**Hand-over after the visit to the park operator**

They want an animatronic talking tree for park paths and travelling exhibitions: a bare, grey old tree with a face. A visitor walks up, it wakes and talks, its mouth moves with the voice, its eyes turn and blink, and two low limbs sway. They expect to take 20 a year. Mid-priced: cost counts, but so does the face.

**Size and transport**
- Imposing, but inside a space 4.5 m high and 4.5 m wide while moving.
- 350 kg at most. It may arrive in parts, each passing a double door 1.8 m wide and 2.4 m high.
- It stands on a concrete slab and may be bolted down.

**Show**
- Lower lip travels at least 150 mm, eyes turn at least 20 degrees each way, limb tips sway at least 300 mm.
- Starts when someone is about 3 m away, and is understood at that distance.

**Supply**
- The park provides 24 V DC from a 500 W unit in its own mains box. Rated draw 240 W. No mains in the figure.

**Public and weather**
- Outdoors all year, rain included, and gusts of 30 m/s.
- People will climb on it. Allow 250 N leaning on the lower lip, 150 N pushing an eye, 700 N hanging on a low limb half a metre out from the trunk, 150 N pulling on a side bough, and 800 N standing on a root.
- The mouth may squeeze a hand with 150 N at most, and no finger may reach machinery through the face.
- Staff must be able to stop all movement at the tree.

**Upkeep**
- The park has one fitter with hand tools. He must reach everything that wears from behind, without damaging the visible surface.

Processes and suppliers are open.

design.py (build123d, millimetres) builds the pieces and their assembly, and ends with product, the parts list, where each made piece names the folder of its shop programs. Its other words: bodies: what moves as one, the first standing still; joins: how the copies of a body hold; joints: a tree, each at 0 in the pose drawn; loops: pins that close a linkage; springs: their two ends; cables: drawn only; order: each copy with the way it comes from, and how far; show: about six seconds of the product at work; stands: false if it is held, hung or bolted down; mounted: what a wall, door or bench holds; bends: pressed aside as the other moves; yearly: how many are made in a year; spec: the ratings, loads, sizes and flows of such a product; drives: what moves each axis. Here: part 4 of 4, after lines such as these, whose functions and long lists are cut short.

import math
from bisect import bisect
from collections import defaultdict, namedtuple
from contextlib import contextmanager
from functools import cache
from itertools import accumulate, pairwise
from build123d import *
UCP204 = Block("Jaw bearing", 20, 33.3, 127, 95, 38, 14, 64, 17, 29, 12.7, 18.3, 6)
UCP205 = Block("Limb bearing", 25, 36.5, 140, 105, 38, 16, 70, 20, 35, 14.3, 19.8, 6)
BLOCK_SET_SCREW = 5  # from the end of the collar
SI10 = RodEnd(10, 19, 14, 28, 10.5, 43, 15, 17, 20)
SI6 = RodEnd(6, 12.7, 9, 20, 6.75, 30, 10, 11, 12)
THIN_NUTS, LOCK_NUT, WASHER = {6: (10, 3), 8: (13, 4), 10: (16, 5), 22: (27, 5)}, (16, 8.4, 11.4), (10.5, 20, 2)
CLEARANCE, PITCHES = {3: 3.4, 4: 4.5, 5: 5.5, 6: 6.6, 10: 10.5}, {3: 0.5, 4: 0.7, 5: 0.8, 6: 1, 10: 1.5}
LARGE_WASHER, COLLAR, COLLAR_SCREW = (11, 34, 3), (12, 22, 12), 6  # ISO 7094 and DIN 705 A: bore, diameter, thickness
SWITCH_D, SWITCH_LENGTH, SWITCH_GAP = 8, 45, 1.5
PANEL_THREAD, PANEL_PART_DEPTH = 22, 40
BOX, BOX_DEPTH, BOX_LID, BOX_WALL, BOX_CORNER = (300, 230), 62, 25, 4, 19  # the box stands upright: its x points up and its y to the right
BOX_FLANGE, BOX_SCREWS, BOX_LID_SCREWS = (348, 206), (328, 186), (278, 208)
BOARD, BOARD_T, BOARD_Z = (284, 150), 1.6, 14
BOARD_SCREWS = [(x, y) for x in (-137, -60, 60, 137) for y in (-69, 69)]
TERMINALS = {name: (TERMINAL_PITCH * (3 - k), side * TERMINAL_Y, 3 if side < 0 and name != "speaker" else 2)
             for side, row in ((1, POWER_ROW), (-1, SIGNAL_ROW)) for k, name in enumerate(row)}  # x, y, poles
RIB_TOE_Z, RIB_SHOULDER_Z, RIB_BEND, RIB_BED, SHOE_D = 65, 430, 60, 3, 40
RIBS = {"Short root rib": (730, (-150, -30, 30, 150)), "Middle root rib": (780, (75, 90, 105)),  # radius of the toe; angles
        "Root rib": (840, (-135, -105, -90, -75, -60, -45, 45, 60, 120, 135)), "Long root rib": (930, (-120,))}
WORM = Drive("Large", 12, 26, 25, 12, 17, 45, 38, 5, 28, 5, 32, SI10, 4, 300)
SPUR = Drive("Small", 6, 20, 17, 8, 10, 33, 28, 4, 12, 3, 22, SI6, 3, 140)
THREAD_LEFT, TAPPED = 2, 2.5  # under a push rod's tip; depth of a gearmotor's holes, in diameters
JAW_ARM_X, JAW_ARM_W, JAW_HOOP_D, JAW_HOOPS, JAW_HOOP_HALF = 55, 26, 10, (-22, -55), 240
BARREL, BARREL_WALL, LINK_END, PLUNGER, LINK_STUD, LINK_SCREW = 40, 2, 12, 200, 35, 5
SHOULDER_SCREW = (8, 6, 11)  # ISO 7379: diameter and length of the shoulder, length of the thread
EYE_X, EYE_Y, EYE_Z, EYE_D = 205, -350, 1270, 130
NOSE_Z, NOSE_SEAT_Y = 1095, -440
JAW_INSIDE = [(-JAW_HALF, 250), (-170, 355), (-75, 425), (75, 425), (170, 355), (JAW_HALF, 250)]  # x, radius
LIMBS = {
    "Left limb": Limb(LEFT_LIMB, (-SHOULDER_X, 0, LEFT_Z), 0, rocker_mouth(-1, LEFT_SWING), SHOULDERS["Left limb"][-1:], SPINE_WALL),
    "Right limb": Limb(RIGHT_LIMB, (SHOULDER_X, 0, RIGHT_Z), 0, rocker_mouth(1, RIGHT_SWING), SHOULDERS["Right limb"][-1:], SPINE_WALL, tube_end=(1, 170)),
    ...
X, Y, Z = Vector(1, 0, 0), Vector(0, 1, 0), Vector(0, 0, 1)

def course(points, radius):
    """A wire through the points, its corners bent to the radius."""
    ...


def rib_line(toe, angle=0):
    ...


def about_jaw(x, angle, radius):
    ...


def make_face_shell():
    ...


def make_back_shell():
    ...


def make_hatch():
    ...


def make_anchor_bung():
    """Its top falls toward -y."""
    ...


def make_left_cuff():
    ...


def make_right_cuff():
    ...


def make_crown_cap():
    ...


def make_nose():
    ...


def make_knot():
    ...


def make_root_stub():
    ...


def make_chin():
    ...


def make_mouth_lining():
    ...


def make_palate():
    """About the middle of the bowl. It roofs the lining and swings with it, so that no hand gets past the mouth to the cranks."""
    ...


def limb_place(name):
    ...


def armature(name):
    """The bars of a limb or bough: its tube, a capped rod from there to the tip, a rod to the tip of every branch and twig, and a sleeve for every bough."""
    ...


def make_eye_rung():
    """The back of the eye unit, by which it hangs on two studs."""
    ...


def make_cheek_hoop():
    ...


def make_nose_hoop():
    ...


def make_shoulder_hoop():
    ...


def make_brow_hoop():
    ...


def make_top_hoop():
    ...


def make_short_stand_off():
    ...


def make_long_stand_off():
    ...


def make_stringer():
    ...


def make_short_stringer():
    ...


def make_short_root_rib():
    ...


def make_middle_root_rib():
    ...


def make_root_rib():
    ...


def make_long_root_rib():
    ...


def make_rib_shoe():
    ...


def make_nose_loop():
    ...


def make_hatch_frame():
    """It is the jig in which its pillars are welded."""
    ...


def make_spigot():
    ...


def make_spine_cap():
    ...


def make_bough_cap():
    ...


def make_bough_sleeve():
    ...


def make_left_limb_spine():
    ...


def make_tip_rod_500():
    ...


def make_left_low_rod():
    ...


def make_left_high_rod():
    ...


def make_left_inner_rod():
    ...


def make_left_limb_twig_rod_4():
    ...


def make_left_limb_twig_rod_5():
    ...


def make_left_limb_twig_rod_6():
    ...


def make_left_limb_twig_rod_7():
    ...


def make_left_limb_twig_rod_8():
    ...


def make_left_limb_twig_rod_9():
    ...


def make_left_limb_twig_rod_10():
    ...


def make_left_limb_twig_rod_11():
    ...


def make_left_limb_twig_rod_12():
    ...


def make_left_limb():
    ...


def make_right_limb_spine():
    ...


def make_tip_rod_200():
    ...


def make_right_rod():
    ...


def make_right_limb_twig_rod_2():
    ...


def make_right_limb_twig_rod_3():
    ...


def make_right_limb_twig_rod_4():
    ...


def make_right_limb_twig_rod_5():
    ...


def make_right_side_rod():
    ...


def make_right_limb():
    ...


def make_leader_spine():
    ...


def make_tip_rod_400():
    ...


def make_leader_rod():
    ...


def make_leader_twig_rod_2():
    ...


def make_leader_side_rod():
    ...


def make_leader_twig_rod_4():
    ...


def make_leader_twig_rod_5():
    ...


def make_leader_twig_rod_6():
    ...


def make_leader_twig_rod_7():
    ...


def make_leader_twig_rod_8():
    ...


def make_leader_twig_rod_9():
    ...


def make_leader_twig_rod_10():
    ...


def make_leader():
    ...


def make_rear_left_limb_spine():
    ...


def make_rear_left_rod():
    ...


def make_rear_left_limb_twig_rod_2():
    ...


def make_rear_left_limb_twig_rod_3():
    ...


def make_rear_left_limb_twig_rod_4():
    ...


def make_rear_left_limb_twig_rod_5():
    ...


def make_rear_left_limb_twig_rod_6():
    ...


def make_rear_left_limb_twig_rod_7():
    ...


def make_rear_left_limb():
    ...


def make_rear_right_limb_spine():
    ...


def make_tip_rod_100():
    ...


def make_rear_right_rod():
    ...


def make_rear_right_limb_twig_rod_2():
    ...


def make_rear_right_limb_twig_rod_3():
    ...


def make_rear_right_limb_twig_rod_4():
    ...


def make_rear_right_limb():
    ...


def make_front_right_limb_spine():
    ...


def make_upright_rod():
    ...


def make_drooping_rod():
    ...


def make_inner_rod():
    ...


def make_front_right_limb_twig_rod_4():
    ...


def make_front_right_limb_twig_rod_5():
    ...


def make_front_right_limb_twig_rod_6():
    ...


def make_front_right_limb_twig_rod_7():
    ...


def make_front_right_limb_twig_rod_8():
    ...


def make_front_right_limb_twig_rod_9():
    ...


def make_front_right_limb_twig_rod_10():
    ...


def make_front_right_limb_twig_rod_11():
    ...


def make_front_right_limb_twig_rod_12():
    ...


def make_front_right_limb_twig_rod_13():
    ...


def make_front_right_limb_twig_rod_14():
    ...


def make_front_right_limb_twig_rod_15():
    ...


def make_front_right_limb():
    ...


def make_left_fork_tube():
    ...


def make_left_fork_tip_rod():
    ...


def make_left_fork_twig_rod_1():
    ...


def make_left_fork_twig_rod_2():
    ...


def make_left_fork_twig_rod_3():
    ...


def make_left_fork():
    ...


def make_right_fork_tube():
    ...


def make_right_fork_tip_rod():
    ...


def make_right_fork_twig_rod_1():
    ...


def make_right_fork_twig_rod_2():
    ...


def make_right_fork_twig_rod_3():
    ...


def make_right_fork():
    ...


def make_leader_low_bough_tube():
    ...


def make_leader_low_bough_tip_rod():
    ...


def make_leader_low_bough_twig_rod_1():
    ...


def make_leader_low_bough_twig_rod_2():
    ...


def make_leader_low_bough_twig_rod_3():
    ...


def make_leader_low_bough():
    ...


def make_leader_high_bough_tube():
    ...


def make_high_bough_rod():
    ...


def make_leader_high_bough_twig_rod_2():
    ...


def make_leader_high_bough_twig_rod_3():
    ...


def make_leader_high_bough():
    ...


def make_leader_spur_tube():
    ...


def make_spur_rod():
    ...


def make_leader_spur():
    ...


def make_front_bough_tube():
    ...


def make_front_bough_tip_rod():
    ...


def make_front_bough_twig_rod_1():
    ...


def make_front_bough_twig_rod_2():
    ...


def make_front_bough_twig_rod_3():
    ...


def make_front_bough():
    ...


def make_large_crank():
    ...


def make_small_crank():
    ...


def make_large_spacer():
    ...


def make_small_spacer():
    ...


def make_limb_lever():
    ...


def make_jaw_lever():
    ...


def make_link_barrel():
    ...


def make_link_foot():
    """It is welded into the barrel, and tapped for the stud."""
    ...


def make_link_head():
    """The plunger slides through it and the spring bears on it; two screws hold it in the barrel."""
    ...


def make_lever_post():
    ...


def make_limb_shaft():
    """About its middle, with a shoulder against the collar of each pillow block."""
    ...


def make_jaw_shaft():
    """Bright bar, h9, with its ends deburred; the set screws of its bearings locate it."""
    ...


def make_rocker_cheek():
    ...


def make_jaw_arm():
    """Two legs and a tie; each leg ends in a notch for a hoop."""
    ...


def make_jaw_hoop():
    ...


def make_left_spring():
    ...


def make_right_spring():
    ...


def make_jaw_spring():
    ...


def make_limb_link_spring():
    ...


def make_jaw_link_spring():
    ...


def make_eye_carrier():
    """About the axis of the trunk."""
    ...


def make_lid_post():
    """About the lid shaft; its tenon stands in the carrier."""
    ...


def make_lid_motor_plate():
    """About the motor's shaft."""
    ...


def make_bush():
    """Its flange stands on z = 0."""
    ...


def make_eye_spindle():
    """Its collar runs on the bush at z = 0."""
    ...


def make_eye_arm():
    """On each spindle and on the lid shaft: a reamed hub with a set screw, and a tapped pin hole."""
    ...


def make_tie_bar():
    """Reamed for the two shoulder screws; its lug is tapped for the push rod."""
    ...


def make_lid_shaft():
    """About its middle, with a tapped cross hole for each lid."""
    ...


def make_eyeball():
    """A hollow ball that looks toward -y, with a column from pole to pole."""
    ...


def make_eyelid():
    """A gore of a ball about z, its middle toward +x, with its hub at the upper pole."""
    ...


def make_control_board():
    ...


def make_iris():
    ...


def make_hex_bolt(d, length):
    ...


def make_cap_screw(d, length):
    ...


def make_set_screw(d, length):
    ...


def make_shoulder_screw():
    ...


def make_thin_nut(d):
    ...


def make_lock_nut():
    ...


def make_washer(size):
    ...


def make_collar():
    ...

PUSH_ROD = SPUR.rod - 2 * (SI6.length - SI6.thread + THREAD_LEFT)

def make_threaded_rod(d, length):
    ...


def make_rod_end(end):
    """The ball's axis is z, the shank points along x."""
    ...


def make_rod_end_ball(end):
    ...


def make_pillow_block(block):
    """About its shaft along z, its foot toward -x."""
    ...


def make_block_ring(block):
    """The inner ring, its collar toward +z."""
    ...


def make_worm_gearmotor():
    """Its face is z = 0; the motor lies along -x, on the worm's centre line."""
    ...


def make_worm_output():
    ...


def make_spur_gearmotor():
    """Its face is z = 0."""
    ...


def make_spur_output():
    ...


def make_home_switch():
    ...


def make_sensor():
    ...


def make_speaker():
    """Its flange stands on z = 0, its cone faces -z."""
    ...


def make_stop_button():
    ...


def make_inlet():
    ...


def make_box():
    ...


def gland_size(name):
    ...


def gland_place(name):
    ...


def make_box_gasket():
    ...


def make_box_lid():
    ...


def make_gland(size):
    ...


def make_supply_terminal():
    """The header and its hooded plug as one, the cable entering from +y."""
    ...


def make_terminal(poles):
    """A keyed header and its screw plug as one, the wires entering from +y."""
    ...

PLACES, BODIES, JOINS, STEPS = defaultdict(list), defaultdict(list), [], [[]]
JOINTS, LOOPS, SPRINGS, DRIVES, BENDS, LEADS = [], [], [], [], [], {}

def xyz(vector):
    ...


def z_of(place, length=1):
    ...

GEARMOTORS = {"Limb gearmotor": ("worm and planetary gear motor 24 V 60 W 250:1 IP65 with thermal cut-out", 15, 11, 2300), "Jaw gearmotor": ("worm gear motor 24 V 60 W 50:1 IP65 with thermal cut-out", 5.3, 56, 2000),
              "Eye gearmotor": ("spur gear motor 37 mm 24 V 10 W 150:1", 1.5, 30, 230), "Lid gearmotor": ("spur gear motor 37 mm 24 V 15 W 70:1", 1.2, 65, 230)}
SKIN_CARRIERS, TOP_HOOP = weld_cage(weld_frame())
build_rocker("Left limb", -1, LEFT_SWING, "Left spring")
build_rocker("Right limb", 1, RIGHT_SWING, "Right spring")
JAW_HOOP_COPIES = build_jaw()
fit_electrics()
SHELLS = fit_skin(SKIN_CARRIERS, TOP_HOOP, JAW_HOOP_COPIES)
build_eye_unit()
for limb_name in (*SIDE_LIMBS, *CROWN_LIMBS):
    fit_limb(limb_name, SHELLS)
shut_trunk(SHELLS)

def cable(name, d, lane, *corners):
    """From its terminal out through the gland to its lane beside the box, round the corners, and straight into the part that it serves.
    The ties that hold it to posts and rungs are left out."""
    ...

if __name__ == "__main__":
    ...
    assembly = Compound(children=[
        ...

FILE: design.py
        *[place * make_short_root_rib() for place in PLACES["Short root rib"]],  # Short root rib
        *[place * make_rib_shoe() for place in PLACES["Rib shoe"]],  # Rib shoe
        *[place * make_middle_root_rib() for place in PLACES["Middle root rib"]],  # Middle root rib
        *[place * make_root_rib() for place in PLACES["Root rib"]],  # Root rib
        PLACES["Long root rib"][0] * make_long_root_rib(),  # Long root rib-1
        *[place * make_long_stand_off() for place in PLACES["Long stand-off"]],  # Long stand-off
        *[place * make_cheek_hoop() for place in PLACES["Cheek hoop"]],  # Cheek hoop
        PLACES["Nose hoop"][0] * make_nose_hoop(),  # Nose hoop-1
        *[place * make_short_stand_off() for place in PLACES["Short stand-off"]],  # Short stand-off
        *[place * make_shoulder_hoop() for place in PLACES["Shoulder hoop"]],  # Shoulder hoop
        *[place * make_brow_hoop() for place in PLACES["Brow hoop"]],  # Brow hoop
        *[place * make_stringer() for place in PLACES["Stringer"]],  # Stringer
        *[place * make_short_stringer() for place in PLACES["Short stringer"]],  # Short stringer
        PLACES["Top hoop"][0] * make_top_hoop(),  # Top hoop-1
        PLACES["Nose loop"][0] * make_nose_loop(),  # Nose loop-1
        *[place * make_limb_shaft() for place in PLACES["Limb shaft"]],  # Limb shaft

        *[place * make_rocker_cheek() for place in PLACES["Rocker cheek"]],  # Rocker cheek
        *[place * make_limb_lever() for place in PLACES["Limb lever"]],  # Limb lever
        *[place * make_lever_post() for place in PLACES["Lever post"]],  # Lever post
        *[place * make_pillow_block(UCP205) for place in PLACES["Limb bearing"]],  # Limb bearing
        *[place * make_block_ring(UCP205) for place in PLACES["Limb bearing ring"]],  # Limb bearing ring
        *[place * make_set_screw(6, 6) for place in PLACES["Set screw M6x6"]],  # Set screw M6x6
        *[place * make_washer(WASHER) for place in PLACES["Washer M10"]],  # Washer M10
        *[place * make_hex_bolt(10, 75) for place in PLACES["Bolt M10x75"]],  # Bolt M10x75
        *[place * make_lock_nut() for place in PLACES["Lock nut M10"]],  # Lock nut M10
        *[place * make_home_switch() for place in PLACES["Home switch"]],  # Home switch
        *[place * make_thin_nut(8) for place in PLACES["Thin nut M8x1"]],  # Thin nut M8x1
        *[place * make_worm_gearmotor() for place in PLACES["Limb gearmotor"]],  # Limb gearmotor
        *[place * make_worm_output() for place in PLACES["Limb gearmotor shaft"]],  # Limb gearmotor shaft
        *[place * make_cap_screw(5, 16) for place in PLACES["Screw M5x16"]],  # Screw M5x16
        *[place * make_large_crank() for place in PLACES["Large crank"]],  # Large crank
        *[place * make_set_screw(5, 8) for place in PLACES["Set screw M5x8"]],  # Set screw M5x8
        *[place * make_large_spacer() for place in PLACES["Large spacer"]],  # Large spacer
        *[place * make_link_barrel() for place in PLACES["Link barrel"]],  # Link barrel
        *[place * make_link_foot() for place in PLACES["Link foot"]],  # Link foot
        *[place * make_threaded_rod(SI10.bore, LINK_STUD) for place in PLACES["Link stud"]],  # Link stud
        *[place * make_thin_nut(10) for place in PLACES["Thin nut M10"]],  # Thin nut M10
        *[place * make_rod_end(SI10) for place in PLACES["Large rod end"]],  # Large rod end
        *[place * make_rod_end_ball(SI10) for place in PLACES["Large rod end ball"]],  # Large rod end ball
        *[place * make_cap_screw(10, PLUNGER) for place in PLACES["Screw M10x200"]],  # Screw M10x200
        *[place * make_washer(LARGE_WASHER) for place in PLACES["Large washer"]],  # Large washer
        *[place * make_limb_link_spring() for place in PLACES["Limb link spring"]],  # Limb link spring
        *[place * make_link_head() for place in PLACES["Link head"]],  # Link head
        *[place * make_cap_screw(5, 10) for place in PLACES["Screw M5x10"]],  # Screw M5x10
        *[place * make_hex_bolt(10, 30) for place in PLACES["Bolt M10x30"]],  # Bolt M10x30
        *[place * make_hex_bolt(10, 40) for place in PLACES["Bolt M10x40"]],  # Bolt M10x40
        PLACES["Left spring"][0] * make_left_spring(),  # Left spring-1
        PLACES["Right spring"][0] * make_right_spring(),  # Right spring-1
        PLACES["Jaw shaft"][0] * make_jaw_shaft(),  # Jaw shaft-1
        *[place * make_jaw_arm() for place in PLACES["Jaw arm"]],  # Jaw arm
        *[place * make_jaw_hoop() for place in PLACES["Jaw hoop"]],  # Jaw hoop
        PLACES["Jaw lever"][0] * make_jaw_lever(),  # Jaw lever-1
        *[place * make_pillow_block(UCP204) for place in PLACES["Jaw bearing"]],  # Jaw bearing
        *[place * make_block_ring(UCP204) for place in PLACES["Jaw bearing ring"]],  # Jaw bearing ring
        *[place * make_hex_bolt(10, 70) for place in PLACES["Bolt M10x70"]],  # Bolt M10x70
        PLACES["Jaw gearmotor"][0] * make_worm_gearmotor(),  # Jaw gearmotor-1
        PLACES["Jaw gearmotor shaft"][0] * make_worm_output(),  # Jaw gearmotor shaft-1
        PLACES["Jaw link spring"][0] * make_jaw_link_spring(),  # Jaw link spring-1
        PLACES["Jaw spring"][0] * make_jaw_spring(),  # Jaw spring-1
        PLACES["Speaker"][0] * make_speaker(),  # Speaker-1
        *[place * make_cap_screw(4, 8) for place in PLACES["Screw M4x8"]],  # Screw M4x8
        PLACES["Supply inlet"][0] * make_inlet(),  # Supply inlet-1
        *[place * make_thin_nut(PANEL_THREAD) for place in PLACES["Panel nut"]],  # Panel nut
        PLACES["Stop button"][0] * make_stop_button(),  # Stop button-1
        PLACES["Box"][0] * make_box(),  # Box-1
        *[place * make_gland(12) for place in PLACES["Gland"]],  # Gland
        PLACES["Supply gland"][0] * make_gland(16),  # Supply gland-1
        PLACES["Control board"][0] * make_control_board(),  # Control board-1
        *[place * make_terminal(2) for place in PLACES["Terminal 2-pole"]],  # Terminal 2-pole
        PLACES["Supply terminal"][0] * make_supply_terminal(),  # Supply terminal-1
        *[place * make_terminal(3) for place in PLACES["Terminal 3-pole"]],  # Terminal 3-pole
        *[place * make_cap_screw(3, 8) for place in PLACES["Screw M3x8"]],  # Screw M3x8
        PLACES["Box lid"][0] * make_box_lid(),  # Box lid-1
        PLACES["Box gasket"][0] * make_box_gasket(),  # Box gasket-1
        *[place * make_cap_screw(4, 35) for place in PLACES["Screw M4x35"]],  # Screw M4x35
        *[place * make_hex_bolt(10, 65) for place in PLACES["Bolt M10x65"]],  # Bolt M10x65
        PLACES["Crown cap"][0] * make_crown_cap(),  # Crown cap-1
        PLACES["Chin"][0] * make_chin(),  # Chin-1
        PLACES["Mouth lining"][0] * make_mouth_lining(),  # Mouth lining-1
        PLACES["Palate"][0] * make_palate(),  # Palate-1
        PLACES["Face shell"][0] * make_face_shell(),  # Face shell-1
        PLACES["Back shell"][0] * make_back_shell(),  # Back shell-1
        PLACES["Nose"][0] * make_nose(),  # Nose-1
        PLACES["Infrared sensor"][0] * make_sensor(),  # Infrared sensor-1
        PLACES["Knot"][0] * make_knot(),  # Knot-1
        *[place * make_root_stub() for place in PLACES["Root stub"]],  # Root stub
        PLACES["Eye rung"][0] * make_eye_rung(),  # Eye rung-1
        PLACES["Eye carrier"][0] * make_eye_carrier(),  # Eye carrier-1
        *[place * make_lid_post() for place in PLACES["Lid post"]],  # Lid post
        PLACES["Lid motor plate"][0] * make_lid_motor_plate(),  # Lid motor plate-1
        *[place * make_bush() for place in PLACES["Bush"]],  # Bush
        *[place * make_collar() for place in PLACES["Shaft collar"]],  # Shaft collar
        *[place * make_eye_arm() for place in PLACES["Eye arm"]],  # Eye arm
        PLACES["Lid shaft"][0] * make_lid_shaft(),  # Lid shaft-1
        *[place * make_set_screw(4, 6) for place in PLACES["Set screw M4x6"]],  # Set screw M4x6
        *[place * make_eye_spindle() for place in PLACES["Eye spindle"]],  # Eye spindle
        PLACES["Tie bar"][0] * make_tie_bar(),  # Tie bar-1
        *[place * make_shoulder_screw() for place in PLACES["Shoulder screw"]],  # Shoulder screw
        *[place * make_thin_nut(6) for place in PLACES["Thin nut M6"]],  # Thin nut M6
        PLACES["Eye gearmotor"][0] * make_spur_gearmotor(),  # Eye gearmotor-1
        PLACES["Eye gearmotor shaft"][0] * make_spur_output(),  # Eye gearmotor shaft-1
        *[place * make_cap_screw(3, 12) for place in PLACES["Screw M3x12"]],  # Screw M3x12
        *[place * make_small_crank() for place in PLACES["Small crank"]],  # Small crank
        *[place * make_small_spacer() for place in PLACES["Small spacer"]],  # Small spacer
        *[place * make_threaded_rod(SI6.bore, PUSH_ROD) for place in PLACES["Small push rod"]],  # Small push rod
        *[place * make_rod_end(SI6) for place in PLACES["Small rod end"]],  # Small rod end
        *[place * make_rod_end_ball(SI6) for place in PLACES["Small rod end ball"]],  # Small rod end ball
        *[place * make_cap_screw(6, 20) for place in PLACES["Screw M6x20"]],  # Screw M6x20
        PLACES["Lid gearmotor"][0] * make_spur_gearmotor(),  # Lid gearmotor-1
        PLACES["Lid gearmotor shaft"][0] * make_spur_output(),  # Lid gearmotor shaft-1
        *[place * make_eyeball() for place in PLACES["Eyeball"]],  # Eyeball
        *[place * make_iris() for place in PLACES["Iris"]],  # Iris
        *[place * make_eyelid() for place in PLACES["Eyelid"]],  # Eyelid
        *[place * make_cap_screw(3, 16) for place in PLACES["Screw M3x16"]],  # Screw M3x16
        *[place * make_spigot() for place in PLACES["Spigot"]],  # Spigot
        PLACES["Left limb spine"][0] * make_left_limb_spine(),  # Left limb spine-1
        *[place * make_spine_cap() for place in PLACES["Spine cap"]],  # Spine cap
        PLACES["Tip rod 500"][0] * make_tip_rod_500(),  # Tip rod 500-1
        PLACES["Left low rod"][0] * make_left_low_rod(),  # Left low rod-1
        PLACES["Left high rod"][0] * make_left_high_rod(),  # Left high rod-1
        PLACES["Left inner rod"][0] * make_left_inner_rod(),  # Left inner rod-1
        PLACES["Left limb twig rod 4"][0] * make_left_limb_twig_rod_4(),  # Left limb twig rod 4-1
        PLACES["Left limb twig rod 5"][0] * make_left_limb_twig_rod_5(),  # Left limb twig rod 5-1
        PLACES["Left limb twig rod 6"][0] * make_left_limb_twig_rod_6(),  # Left limb twig rod 6-1
        PLACES["Left limb twig rod 7"][0] * make_left_limb_twig_rod_7(),  # Left limb twig rod 7-1
        PLACES["Left limb twig rod 8"][0] * make_left_limb_twig_rod_8(),  # Left limb twig rod 8-1
        PLACES["Left limb twig rod 9"][0] * make_left_limb_twig_rod_9(),  # Left limb twig rod 9-1
        PLACES["Left limb twig rod 10"][0] * make_left_limb_twig_rod_10(),  # Left limb twig rod 10-1
        PLACES["Left limb twig rod 11"][0] * make_left_limb_twig_rod_11(),  # Left limb twig rod 11-1
        PLACES["Left limb twig rod 12"][0] * make_left_limb_twig_rod_12(),  # Left limb twig rod 12-1
        *[place * make_bough_sleeve() for place in PLACES["Bough sleeve"]],  # Bough sleeve
        PLACES["Left limb"][0] * make_left_limb(),  # Left limb-1
        PLACES["Left fork tube"][0] * make_left_fork_tube(),  # Left fork tube-1
        *[place * make_bough_cap() for place in PLACES["Bough cap"]],  # Bough cap
        PLACES["Left fork tip rod"][0] * make_left_fork_tip_rod(),  # Left fork tip rod-1
        PLACES["Left fork twig rod 1"][0] * make_left_fork_twig_rod_1(),  # Left fork twig rod 1-1
        PLACES["Left fork twig rod 2"][0] * make_left_fork_twig_rod_2(),  # Left fork twig rod 2-1
        PLACES["Left fork twig rod 3"][0] * make_left_fork_twig_rod_3(),  # Left fork twig rod 3-1
        PLACES["Left fork"][0] * make_left_fork(),  # Left fork-1
        PLACES["Left cuff"][0] * make_left_cuff(),  # Left cuff-1
        *[place * make_cap_screw(10, 60) for place in PLACES["Screw M10x60"]],  # Screw M10x60
        PLACES["Right limb spine"][0] * make_right_limb_spine(),  # Right limb spine-1
        *[place * make_tip_rod_200() for place in PLACES["Tip rod 200"]],  # Tip rod 200
        PLACES["Right rod"][0] * make_right_rod(),  # Right rod-1
        PLACES["Right limb twig rod 2"][0] * make_right_limb_twig_rod_2(),  # Right limb twig rod 2-1
        PLACES["Right limb twig rod 3"][0] * make_right_limb_twig_rod_3(),  # Right limb twig rod 3-1
        PLACES["Right limb twig rod 4"][0] * make_right_limb_twig_rod_4(),  # Right limb twig rod 4-1
        PLACES["Right limb twig rod 5"][0] * make_right_limb_twig_rod_5(),  # Right limb twig rod 5-1
        PLACES["Right side rod"][0] * make_right_side_rod(),  # Right side rod-1
        PLACES["Right limb"][0] * make_right_limb(),  # Right limb-1
        PLACES["Right fork tube"][0] * make_right_fork_tube(),  # Right fork tube-1
        PLACES["Right fork tip rod"][0] * make_right_fork_tip_rod(),  # Right fork tip rod-1
        PLACES["Right fork twig rod 1"][0] * make_right_fork_twig_rod_1(),  # Right fork twig rod 1-1
        PLACES["Right fork twig rod 2"][0] * make_right_fork_twig_rod_2(),  # Right fork twig rod 2-1
        PLACES["Right fork twig rod 3"][0] * make_right_fork_twig_rod_3(),  # Right fork twig rod 3-1
        PLACES["Right fork"][0] * make_right_fork(),  # Right fork-1
        PLACES["Right cuff"][0] * make_right_cuff(),  # Right cuff-1
        PLACES["Leader spine"][0] * make_leader_spine(),  # Leader spine-1
        *[place * make_tip_rod_400() for place in PLACES["Tip rod 400"]],  # Tip rod 400
        PLACES["Leader rod"][0] * make_leader_rod(),  # Leader rod-1
        PLACES["Leader twig rod 2"][0] * make_leader_twig_rod_2(),  # Leader twig rod 2-1
        PLACES["Leader side rod"][0] * make_leader_side_rod(),  # Leader side rod-1
        PLACES["Leader twig rod 4"][0] * make_leader_twig_rod_4(),  # Leader twig rod 4-1
        PLACES["Leader twig rod 5"][0] * make_leader_twig_rod_5(),  # Leader twig rod 5-1
        PLACES["Leader twig rod 6"][0] * make_leader_twig_rod_6(),  # Leader twig rod 6-1
        PLACES["Leader twig rod 7"][0] * make_leader_twig_rod_7(),  # Leader twig rod 7-1
        PLACES["Leader twig rod 8"][0] * make_leader_twig_rod_8(),  # Leader twig rod 8-1
        PLACES["Leader twig rod 9"][0] * make_leader_twig_rod_9(),  # Leader twig rod 9-1
        PLACES["Leader twig rod 10"][0] * make_leader_twig_rod_10(),  # Leader twig rod 10-1
        PLACES["Leader"][0] * make_leader(),  # Leader-1
        PLACES["Leader low bough tube"][0] * make_leader_low_bough_tube(),  # Leader low bough tube-1
        PLACES["Leader low bough tip rod"][0] * make_leader_low_bough_tip_rod(),  # Leader low bough tip rod-1
        PLACES["Leader low bough twig rod 1"][0] * make_leader_low_bough_twig_rod_1(),  # Leader low bough twig rod 1-1
        PLACES["Leader low bough twig rod 2"][0] * make_leader_low_bough_twig_rod_2(),  # Leader low bough twig rod 2-1
        PLACES["Leader low bough twig rod 3"][0] * make_leader_low_bough_twig_rod_3(),  # Leader low bough twig rod 3-1
        PLACES["Leader low bough"][0] * make_leader_low_bough(),  # Leader low bough-1
        PLACES["Leader high bough tube"][0] * make_leader_high_bough_tube(),  # Leader high bough tube-1
        PLACES["High bough rod"][0] * make_high_bough_rod(),  # High bough rod-1
        PLACES["Leader high bough twig rod 2"][0] * make_leader_high_bough_twig_rod_2(),  # Leader high bough twig rod 2-1
        PLACES["Leader high bough twig rod 3"][0] * make_leader_high_bough_twig_rod_3(),  # Leader high bough twig rod 3-1
        PLACES["Leader high bough"][0] * make_leader_high_bough(),  # Leader high bough-1
        PLACES["Leader spur tube"][0] * make_leader_spur_tube(),  # Leader spur tube-1
        PLACES["Spur rod"][0] * make_spur_rod(),  # Spur rod-1
        PLACES["Leader spur"][0] * make_leader_spur(),  # Leader spur-1
        PLACES["Rear left limb spine"][0] * make_rear_left_limb_spine(),  # Rear left limb spine-1
        PLACES["Rear left rod"][0] * make_rear_left_rod(),  # Rear left rod-1
        PLACES["Rear left limb twig rod 2"][0] * make_rear_left_limb_twig_rod_2(),  # Rear left limb twig rod 2-1
        PLACES["Rear left limb twig rod 3"][0] * make_rear_left_limb_twig_rod_3(),  # Rear left limb twig rod 3-1
        PLACES["Rear left limb twig rod 4"][0] * make_rear_left_limb_twig_rod_4(),  # Rear left limb twig rod 4-1
        PLACES["Rear left limb twig rod 5"][0] * make_rear_left_limb_twig_rod_5(),  # Rear left limb twig rod 5-1
        PLACES["Rear left limb twig rod 6"][0] * make_rear_left_limb_twig_rod_6(),  # Rear left limb twig rod 6-1
        PLACES["Rear left limb twig rod 7"][0] * make_rear_left_limb_twig_rod_7(),  # Rear left limb twig rod 7-1
        PLACES["Rear left limb"][0] * make_rear_left_limb(),  # Rear left limb-1
        PLACES["Rear right limb spine"][0] * make_rear_right_limb_spine(),  # Rear right limb spine-1
        PLACES["Tip rod 100"][0] * make_tip_rod_100(),  # Tip rod 100-1
        PLACES["Rear right rod"][0] * make_rear_right_rod(),  # Rear right rod-1
        PLACES["Rear right limb twig rod 2"][0] * make_rear_right_limb_twig_rod_2(),  # Rear right limb twig rod 2-1
        PLACES["Rear right limb twig rod 3"][0] * make_rear_right_limb_twig_rod_3(),  # Rear right limb twig rod 3-1
        PLACES["Rear right limb twig rod 4"][0] * make_rear_right_limb_twig_rod_4(),  # Rear right limb twig rod 4-1
        PLACES["Rear right limb"][0] * make_rear_right_limb(),  # Rear right limb-1
        PLACES["Front right limb spine"][0] * make_front_right_limb_spine(),  # Front right limb spine-1
        PLACES["Upright rod"][0] * make_upright_rod(),  # Upright rod-1
        PLACES["Drooping rod"][0] * make_drooping_rod(),  # Drooping rod-1
        PLACES["Inner rod"][0] * make_inner_rod(),  # Inner rod-1
        PLACES["Front right limb twig rod 4"][0] * make_front_right_limb_twig_rod_4(),  # Front right limb twig rod 4-1
        PLACES["Front right limb twig rod 5"][0] * make_front_right_limb_twig_rod_5(),  # Front right limb twig rod 5-1
        PLACES["Front right limb twig rod 6"][0] * make_front_right_limb_twig_rod_6(),  # Front right limb twig rod 6-1
        PLACES["Front right limb twig rod 7"][0] * make_front_right_limb_twig_rod_7(),  # Front right limb twig rod 7-1
        PLACES["Front right limb twig rod 8"][0] * make_front_right_limb_twig_rod_8(),  # Front right limb twig rod 8-1
        PLACES["Front right limb twig rod 9"][0] * make_front_right_limb_twig_rod_9(),  # Front right limb twig rod 9-1
        PLACES["Front right limb twig rod 10"][0] * make_front_right_limb_twig_rod_10(),  # Front right limb twig rod 10-1
        PLACES["Front right limb twig rod 11"][0] * make_front_right_limb_twig_rod_11(),  # Front right limb twig rod 11-1
        PLACES["Front right limb twig rod 12"][0] * make_front_right_limb_twig_rod_12(),  # Front right limb twig rod 12-1
        PLACES["Front right limb twig rod 13"][0] * make_front_right_limb_twig_rod_13(),  # Front right limb twig rod 13-1
        PLACES["Front right limb twig rod 14"][0] * make_front_right_limb_twig_rod_14(),  # Front right limb twig rod 14-1
        PLACES["Front right limb twig rod 15"][0] * make_front_right_limb_twig_rod_15(),  # Front right limb twig rod 15-1
        PLACES["Front right limb"][0] * make_front_right_limb(),  # Front right limb-1
        PLACES["Front bough tube"][0] * make_front_bough_tube(),  # Front bough tube-1
        PLACES["Front bough tip rod"][0] * make_front_bough_tip_rod(),  # Front bough tip rod-1
        PLACES["Front bough twig rod 1"][0] * make_front_bough_twig_rod_1(),  # Front bough twig rod 1-1
        PLACES["Front bough twig rod 2"][0] * make_front_bough_twig_rod_2(),  # Front bough twig rod 2-1
        PLACES["Front bough twig rod 3"][0] * make_front_bough_twig_rod_3(),  # Front bough twig rod 3-1
        PLACES["Front bough"][0] * make_front_bough(),  # Front bough-1
        *[place * make_anchor_bung() for place in PLACES["Anchor bung"]],  # Anchor bung
        PLACES["Hatch frame"][0] * make_hatch_frame(),  # Hatch frame-1
        PLACES["Hatch"][0] * make_hatch(),  # Hatch-1
        *[place * make_cap_screw(6, 16) for place in PLACES["Screw M6x16"]],  # Screw M6x16
    ])

BARK, PRIMER = "#6d726c plastic", "dark grey paint"
FOAM = ["Face shell", "Back shell", "Hatch", "Crown cap", "Chin", "Nose", "Knot", "Root stub", "Anchor bung", *LIMBS]
S355 = ["Limb shaft", "Limb lever", "Jaw shaft", "Jaw lever", *RIBS, *(bar.piece for name in LIMBS for key, bar in armature(name).items() if key != "cap")]
MADE = {**{name: ("foam", BARK) for name in FOAM}, **{name: ("foam", "#b0382a plastic") for name in ("Mouth lining", "Palate")},
        "Left cuff": ("rubber", BARK), "Right cuff": ("rubber", BARK), **{name: ("structural steel S355", PRIMER) for name in S355},
        "Eyeball": ("PA12", "white plastic"), "Eyelid": ("PA12", BARK),
        **{name: ("stainless steel 303", "stainless steel") for name in ("Eye spindle", "Lid shaft", "Large spacer", "Small spacer")},
        **{name: ("mild steel S235", "zinc steel") for name in ("Large crank", "Small crank", "Eye arm", "Tie bar", "Hatch frame", "Link barrel", "Link foot", "Link head")},
        **{name: ("spring steel", "zinc steel") for name in ("Left spring", "Right spring", "Jaw spring", "Limb link spring", "Jaw link spring")},
        "Bush": ("phosphor bronze", "bronze"), "Control board": ("FR4", "green plastic")}


def thread(male, d, start, end, pitch=None):
    return {"male": male, "d": d, "pitch": pitch or PITCHES[d], "from": xyz(start), "to": xyz(end)}


def bought(name, finish, material, grams, *threads):
    return {"bought": name, "finish": finish, "material": material, "grams": grams, **({"threads": list(threads)} if threads else {})}


def gearmotor(piece, drive):
    name, grams, shaft = GEARMOTORS[piece][0], GEARMOTORS[piece][3], 40 if drive is WORM else 9
    holes = [thread(False, drive.screw, spot.position, spot.position - Z * TAPPED * drive.screw) for spot in GridLocations(drive.square, drive.square, 2, 2)]
    return {piece: bought(name, "#9a9da0 paint", "aluminium A380", grams - shaft, *holes), f"{piece} shaft": bought(name, "steel", "steel C45", shaft)}


def pillow_block(block, name, grams):
    spot = Z * (block.long - BLOCK_SET_SCREW)
    return {block.name: bought(name, "#2f5d46 paint", "cast iron", round(grams * 0.85)),
            f"{block.name} ring": bought(name, "steel", "bearing steel 100Cr6", round(grams * 0.15), thread(False, block.screw, spot + X * block.ring_d / 2, spot + X * block.bore / 2))}


def rod_end(drive, name, grams):
    end = drive.end
    return {f"{drive.name} rod end": bought(name, "zinc steel", "steel C45", round(grams * 0.8), thread(False, end.bore, X * end.length, X * (end.length - end.thread))),
            f"{drive.name} rod end ball": bought(name, "steel", "bearing steel 100Cr6", round(grams * 0.2))}


STANDARDS = {"Bolt": "ISO4017", "Screw": "ISO4762", "Set screw": "ISO4026", "Lock nut": "ISO7040", "Thin nut": "ISO4035", "Washer": "ISO7089"}
BOUGHT = {
    **{name: {"bought": f"{STANDARDS[kind]} {size}"} for name in PLACES for kind, _, size in [name.rpartition(" ")] if kind in STANDARDS},
    "Small push rod": {"bought": f"ROD M{SI6.bore}x{PUSH_ROD}"}, "Link stud": {"bought": f"ROD M{SI10.bore}x{LINK_STUD}"},
    "Large washer": bought("large washer ISO 7094 M10", "zinc steel", "mild steel S235", 19),
    "Shaft collar": bought("shaft collar DIN 705 A 12", "stainless steel", "stainless steel 303", 24, thread(False, COLLAR_SCREW, *((d / 2, 0, COLLAR[2] / 2) for d in COLLAR[1::-1]))),
    **gearmotor("Limb gearmotor", WORM), **gearmotor("Jaw gearmotor", WORM), **gearmotor("Eye gearmotor", SPUR), **gearmotor("Lid gearmotor", SPUR),
    **pillow_block(UCP205, "pillow block bearing UCP205", 800), **pillow_block(UCP204, "pillow block bearing UCP204", 660),
    **rod_end(WORM, "rod end bearing SI10T/K", 76), **rod_end(SPUR, "rod end bearing SI6T/K", 27),
    "Shoulder screw": bought("shoulder screw ISO 7379 8 x 6, M6", "stainless steel", "stainless steel 303", 10, thread(True, 6, Z * -SHOULDER_SCREW[1], Z * -sum(SHOULDER_SCREW[1:]))),
    "Iris": bought("glass eye iris 56 mm", "#20282c plastic", "glass", 35),
    "Home switch": bought("inductive proximity switch M8x1, 24 V NPN, 2 mm", "chrome", "brass C360", 20, thread(True, SWITCH_D, (0, 0, 0), Z * SWITCH_LENGTH, 1)),
    "Infrared sensor": bought("passive infrared presence sensor 12 mm, 24 V NPN, 2 to 4 m, IP67", "black plastic", "ABS", 40),
    "Speaker": bought("weatherproof loudspeaker 165 mm, 8 ohm 30 W", "black plastic", "PP", 900),
    "Stop button": bought("emergency stop button 22 mm, latching, 1 NC, IP65", "red plastic", "PA6", 45, thread(True, PANEL_THREAD, (0, 0, 0), Z * -PANEL_PART_DEPTH, 1.5)),
    "Supply inlet": bought("keyed panel plug 2-pole 24 V 25 A, IP67", "black plastic", "PA6", 35, thread(True, PANEL_THREAD, (0, 0, 0), Z * -PANEL_PART_DEPTH, 1.5)),
    "Panel nut": bought("panel nut M22x1.5", "black plastic", "PA6", 3, thread(False, PANEL_THREAD, (0, 0, 0), Z * THIN_NUTS[PANEL_THREAD][1], 1.5)),
    "Box": bought("enclosure 300 x 230 x 87, IP65, flanged base", "light grey plastic", "ABS", 600,
                  *(thread(False, 3, (x, y, BOARD_Z), (x, y, BOX_WALL)) for x, y in BOARD_SCREWS),
                  *(thread(False, 4, spot.position + Z * BOX_DEPTH, spot.position + Z * (BOX_DEPTH - 14)) for spot in GridLocations(*BOX_LID_SCREWS, 2, 2)),
                  *(thread(False, gland_size(name), place.position, place.position - z_of(place, BOX_WALL), 1.5) for name in TERMINALS for place in [gland_place(name)])),
    "Box lid": bought("enclosure 300 x 230 x 87, IP65, lid", "light grey plastic", "ABS", 400),
    "Box gasket": bought("enclosure gasket, 2 mm EPDM cord", "black rubber", "rubber EPDM", 5),
    "Gland": {"bought": "GLAND M12"}, "Supply gland": {"bought": "GLAND M16"},
    "Supply terminal": bought("keyed plug-in terminal XT60, 2-pole, 30 A", "yellow plastic", "PA6", 9),
    **{f"Terminal {poles}-pole": bought(f"keyed plug-in terminal 5.08, {poles}-pole, 12 A", "green plastic", "PA6", 3 * poles) for poles in (2, 3)},
}


def made(name):
    material, finish = MADE.get(name, ("mild steel S235", PRIMER))
    return {"folder": name.lower().replace(" ", "_").replace("-", "_"), "material": material, "finish": finish}


product = {
    "name": "Animatronic talking tree",
    "yearly": 20,
    "pieces": {name: BOUGHT.get(name) or made(name) for name in PLACES},
    "bodies": dict(BODIES),
    "joins": JOINS,
    "joints": JOINTS,
    "loops": LOOPS,
    "springs": SPRINGS,
    "bends": BENDS,
    "drives": DRIVES,
    # Rails: 24 V from the mains box outside (500 W, with isolator, breaker and the operator's stop), by the 25 A inlet and 2 x 2.5 mm2 to the 30 A plug J1: 10.4 A rated, 19.1 A at peak.
    # 24 V motor rail, 8.7 A rated and 17.4 A at peak, behind the 25 A fuse F7 and the 35 A relay K1, whose coil the service stop button on J2 feeds (2 x 0.5 mm2);
    # 24 V behind the 3 A fuse F6, which is fed ahead of F7, for that button, switches, sensor and amplifier;
    # 5 V 1 A from converter U1 for controller, sound player, clock and radio. No mains enters the tree. The gearing holds without brakes, and there are no encoders or fans.
    # Left limb, right limb and jaw motors, 2.5 A rated and 5 A stalled: MOSFETs Q1, Q2, Q5 behind 3 A fuses, J3, J4, J7, 2 x 1 mm2.
    # Lid and eye motors, 0.6 A rated and 1.2 A stalled: Q3, Q4 behind 0.75 A time-lag fuses, J5, J6, 2 x 0.5 mm2.
    # The controller reads each motor's shunt through converter U3, and shuts off one that stays over its rated current for a second or misses its home switch;
    # if it fails to, the stalled motor puts 160 % on its fuse, which opens.
    # Home switches (right limb, left limb, lid, eye: J8 to J11; jaw: J14) and infrared sensor (J13): 24 V, pulled-up inputs, 3 x 0.25 mm2. Speaker: amplifier A3, J12, 2 x 0.75 mm2.
    "cables": [
        cable("left limb motor", 6, 165, 1040, (165, 70, 1040), (350, 70, 1040), (350, 70, 1430), (345, -180, 1430), (190, -265, 1510)),
        cable("right limb motor", 6, 174, 1020, (174, 95, 1020), (340, 95, 1020), (340, 95, 1400), (335, 195, 1400), (70, 265, 1375)),
        cable("lid motor", 5, 203, 1140, (203, -90, 1140), (203, -90, 1232)),
        cable("eye motor", 5, 211, 1150, (211, -75, 1150), (211, -75, 1303)),
        cable("jaw motor", 6, 205, 570, (360, 197, 570), (425, 60, 480)),
        cable("stop button", 5, 195, 340),
        cable("supply", 8.5, 185, 400, (-45, 300, 330)),
        cable("right limb switch", 4, 160, 1040, (-160, 95, 1040), (-340, 95, 1040), (-340, 95, 1410), (-335, 197, 1410)),
        cable("left limb switch", 4, 167, 1020, (-167, 70, 1020), (-350, 70, 1020), (-350, 70, 1430), (-335, -197, 1430), (165, -197, 1430)),
        cable("lid switch", 4, 190, 1140, (-190, -60, 1140), (-190, -60, 1320), (140, -238, 1320)),
        cable("eye switch", 4, 197, 1150, (-197, -80, 1150), (-197, -80, 1264)),
        cable("speaker", 5, 204, 1120, (-204, -45, 1120), (-204, -45, 1005)),
        cable("jaw switch", 4, 168, 520, (-100, 225, 440), (365, 225, 440), (375, 130, 362)),
        cable("sensor", 4, 212, 1112, (-212, -220, 1112), (0, -320, NOSE_Z)),
    ],
    "order": STEPS[0],
    "show": [
        {"move": {"lid crank": 360, "eye crank": 90, "left limb crank": 66, "right limb crank": 66, "jaw crank": 180}, "seconds": 1, "steady": True},
        {"move": {"eye crank": 180, "left limb crank": 198, "right limb crank": 198, "jaw crank": 720}, "seconds": 2, "steady": True},
        {"move": {"lid crank": 720, "left limb crank": 264, "right limb crank": 264, "jaw crank": 900}, "seconds": 1, "steady": True},
        {"move": {"eye crank": 360, "left limb crank": 360, "right limb crank": 360, "jaw crank": 1440}, "seconds": 2, "steady": True},
    ],
    "stands": False,  # loose, it stands on a slope of 14 degrees; four M16 anchors hold it against the wind
    "mounted": [f"Foot-{k + 1}" for k in range(len(PLACES["Foot"]))],
    "spec": {
        "grams": 250000,
        "volts": 24,
        "watts": 240,
        # A hand that leans on the lower lip, fingers that push an eye, a gust of 30 m/s on the leader,
        # someone who hangs on the left limb's first knee, a tug on the right fork, and a foot on a root
        "loads": [
            {"on": "Jaw hoop-1", "newtons": 250, "way": xyz(-Z), "at": xyz(about_jaw(0, JAW_HOOPS[0], JAW_INSIDE[2][1]))},
            {"on": "Eyeball-1", "newtons": 150, "way": xyz(Y), "at": [-EYE_X, EYE_Y - EYE_D / 2, EYE_Z]},
            *({"on": f"{armature(name)[0].piece}-1", "newtons": newtons, "way": xyz(way), "at": xyz((limb_place(name) * Pos(armature(name)[0].line[corner])).position)}
              for name, corner, newtons, way in (("Leader", 4, 380, Y), ("Left limb", 3, 700, -Z), ("Right fork", -1, 150, -Z))),
            {"on": "Root rib-1", "newtons": 800, "way": xyz(-Z), "at": xyz(course(rib_line(RIBS["Root rib"][0], RIBS["Root rib"][1][0]), RIB_BEND) @ 0.5)},
        ],
    },
}
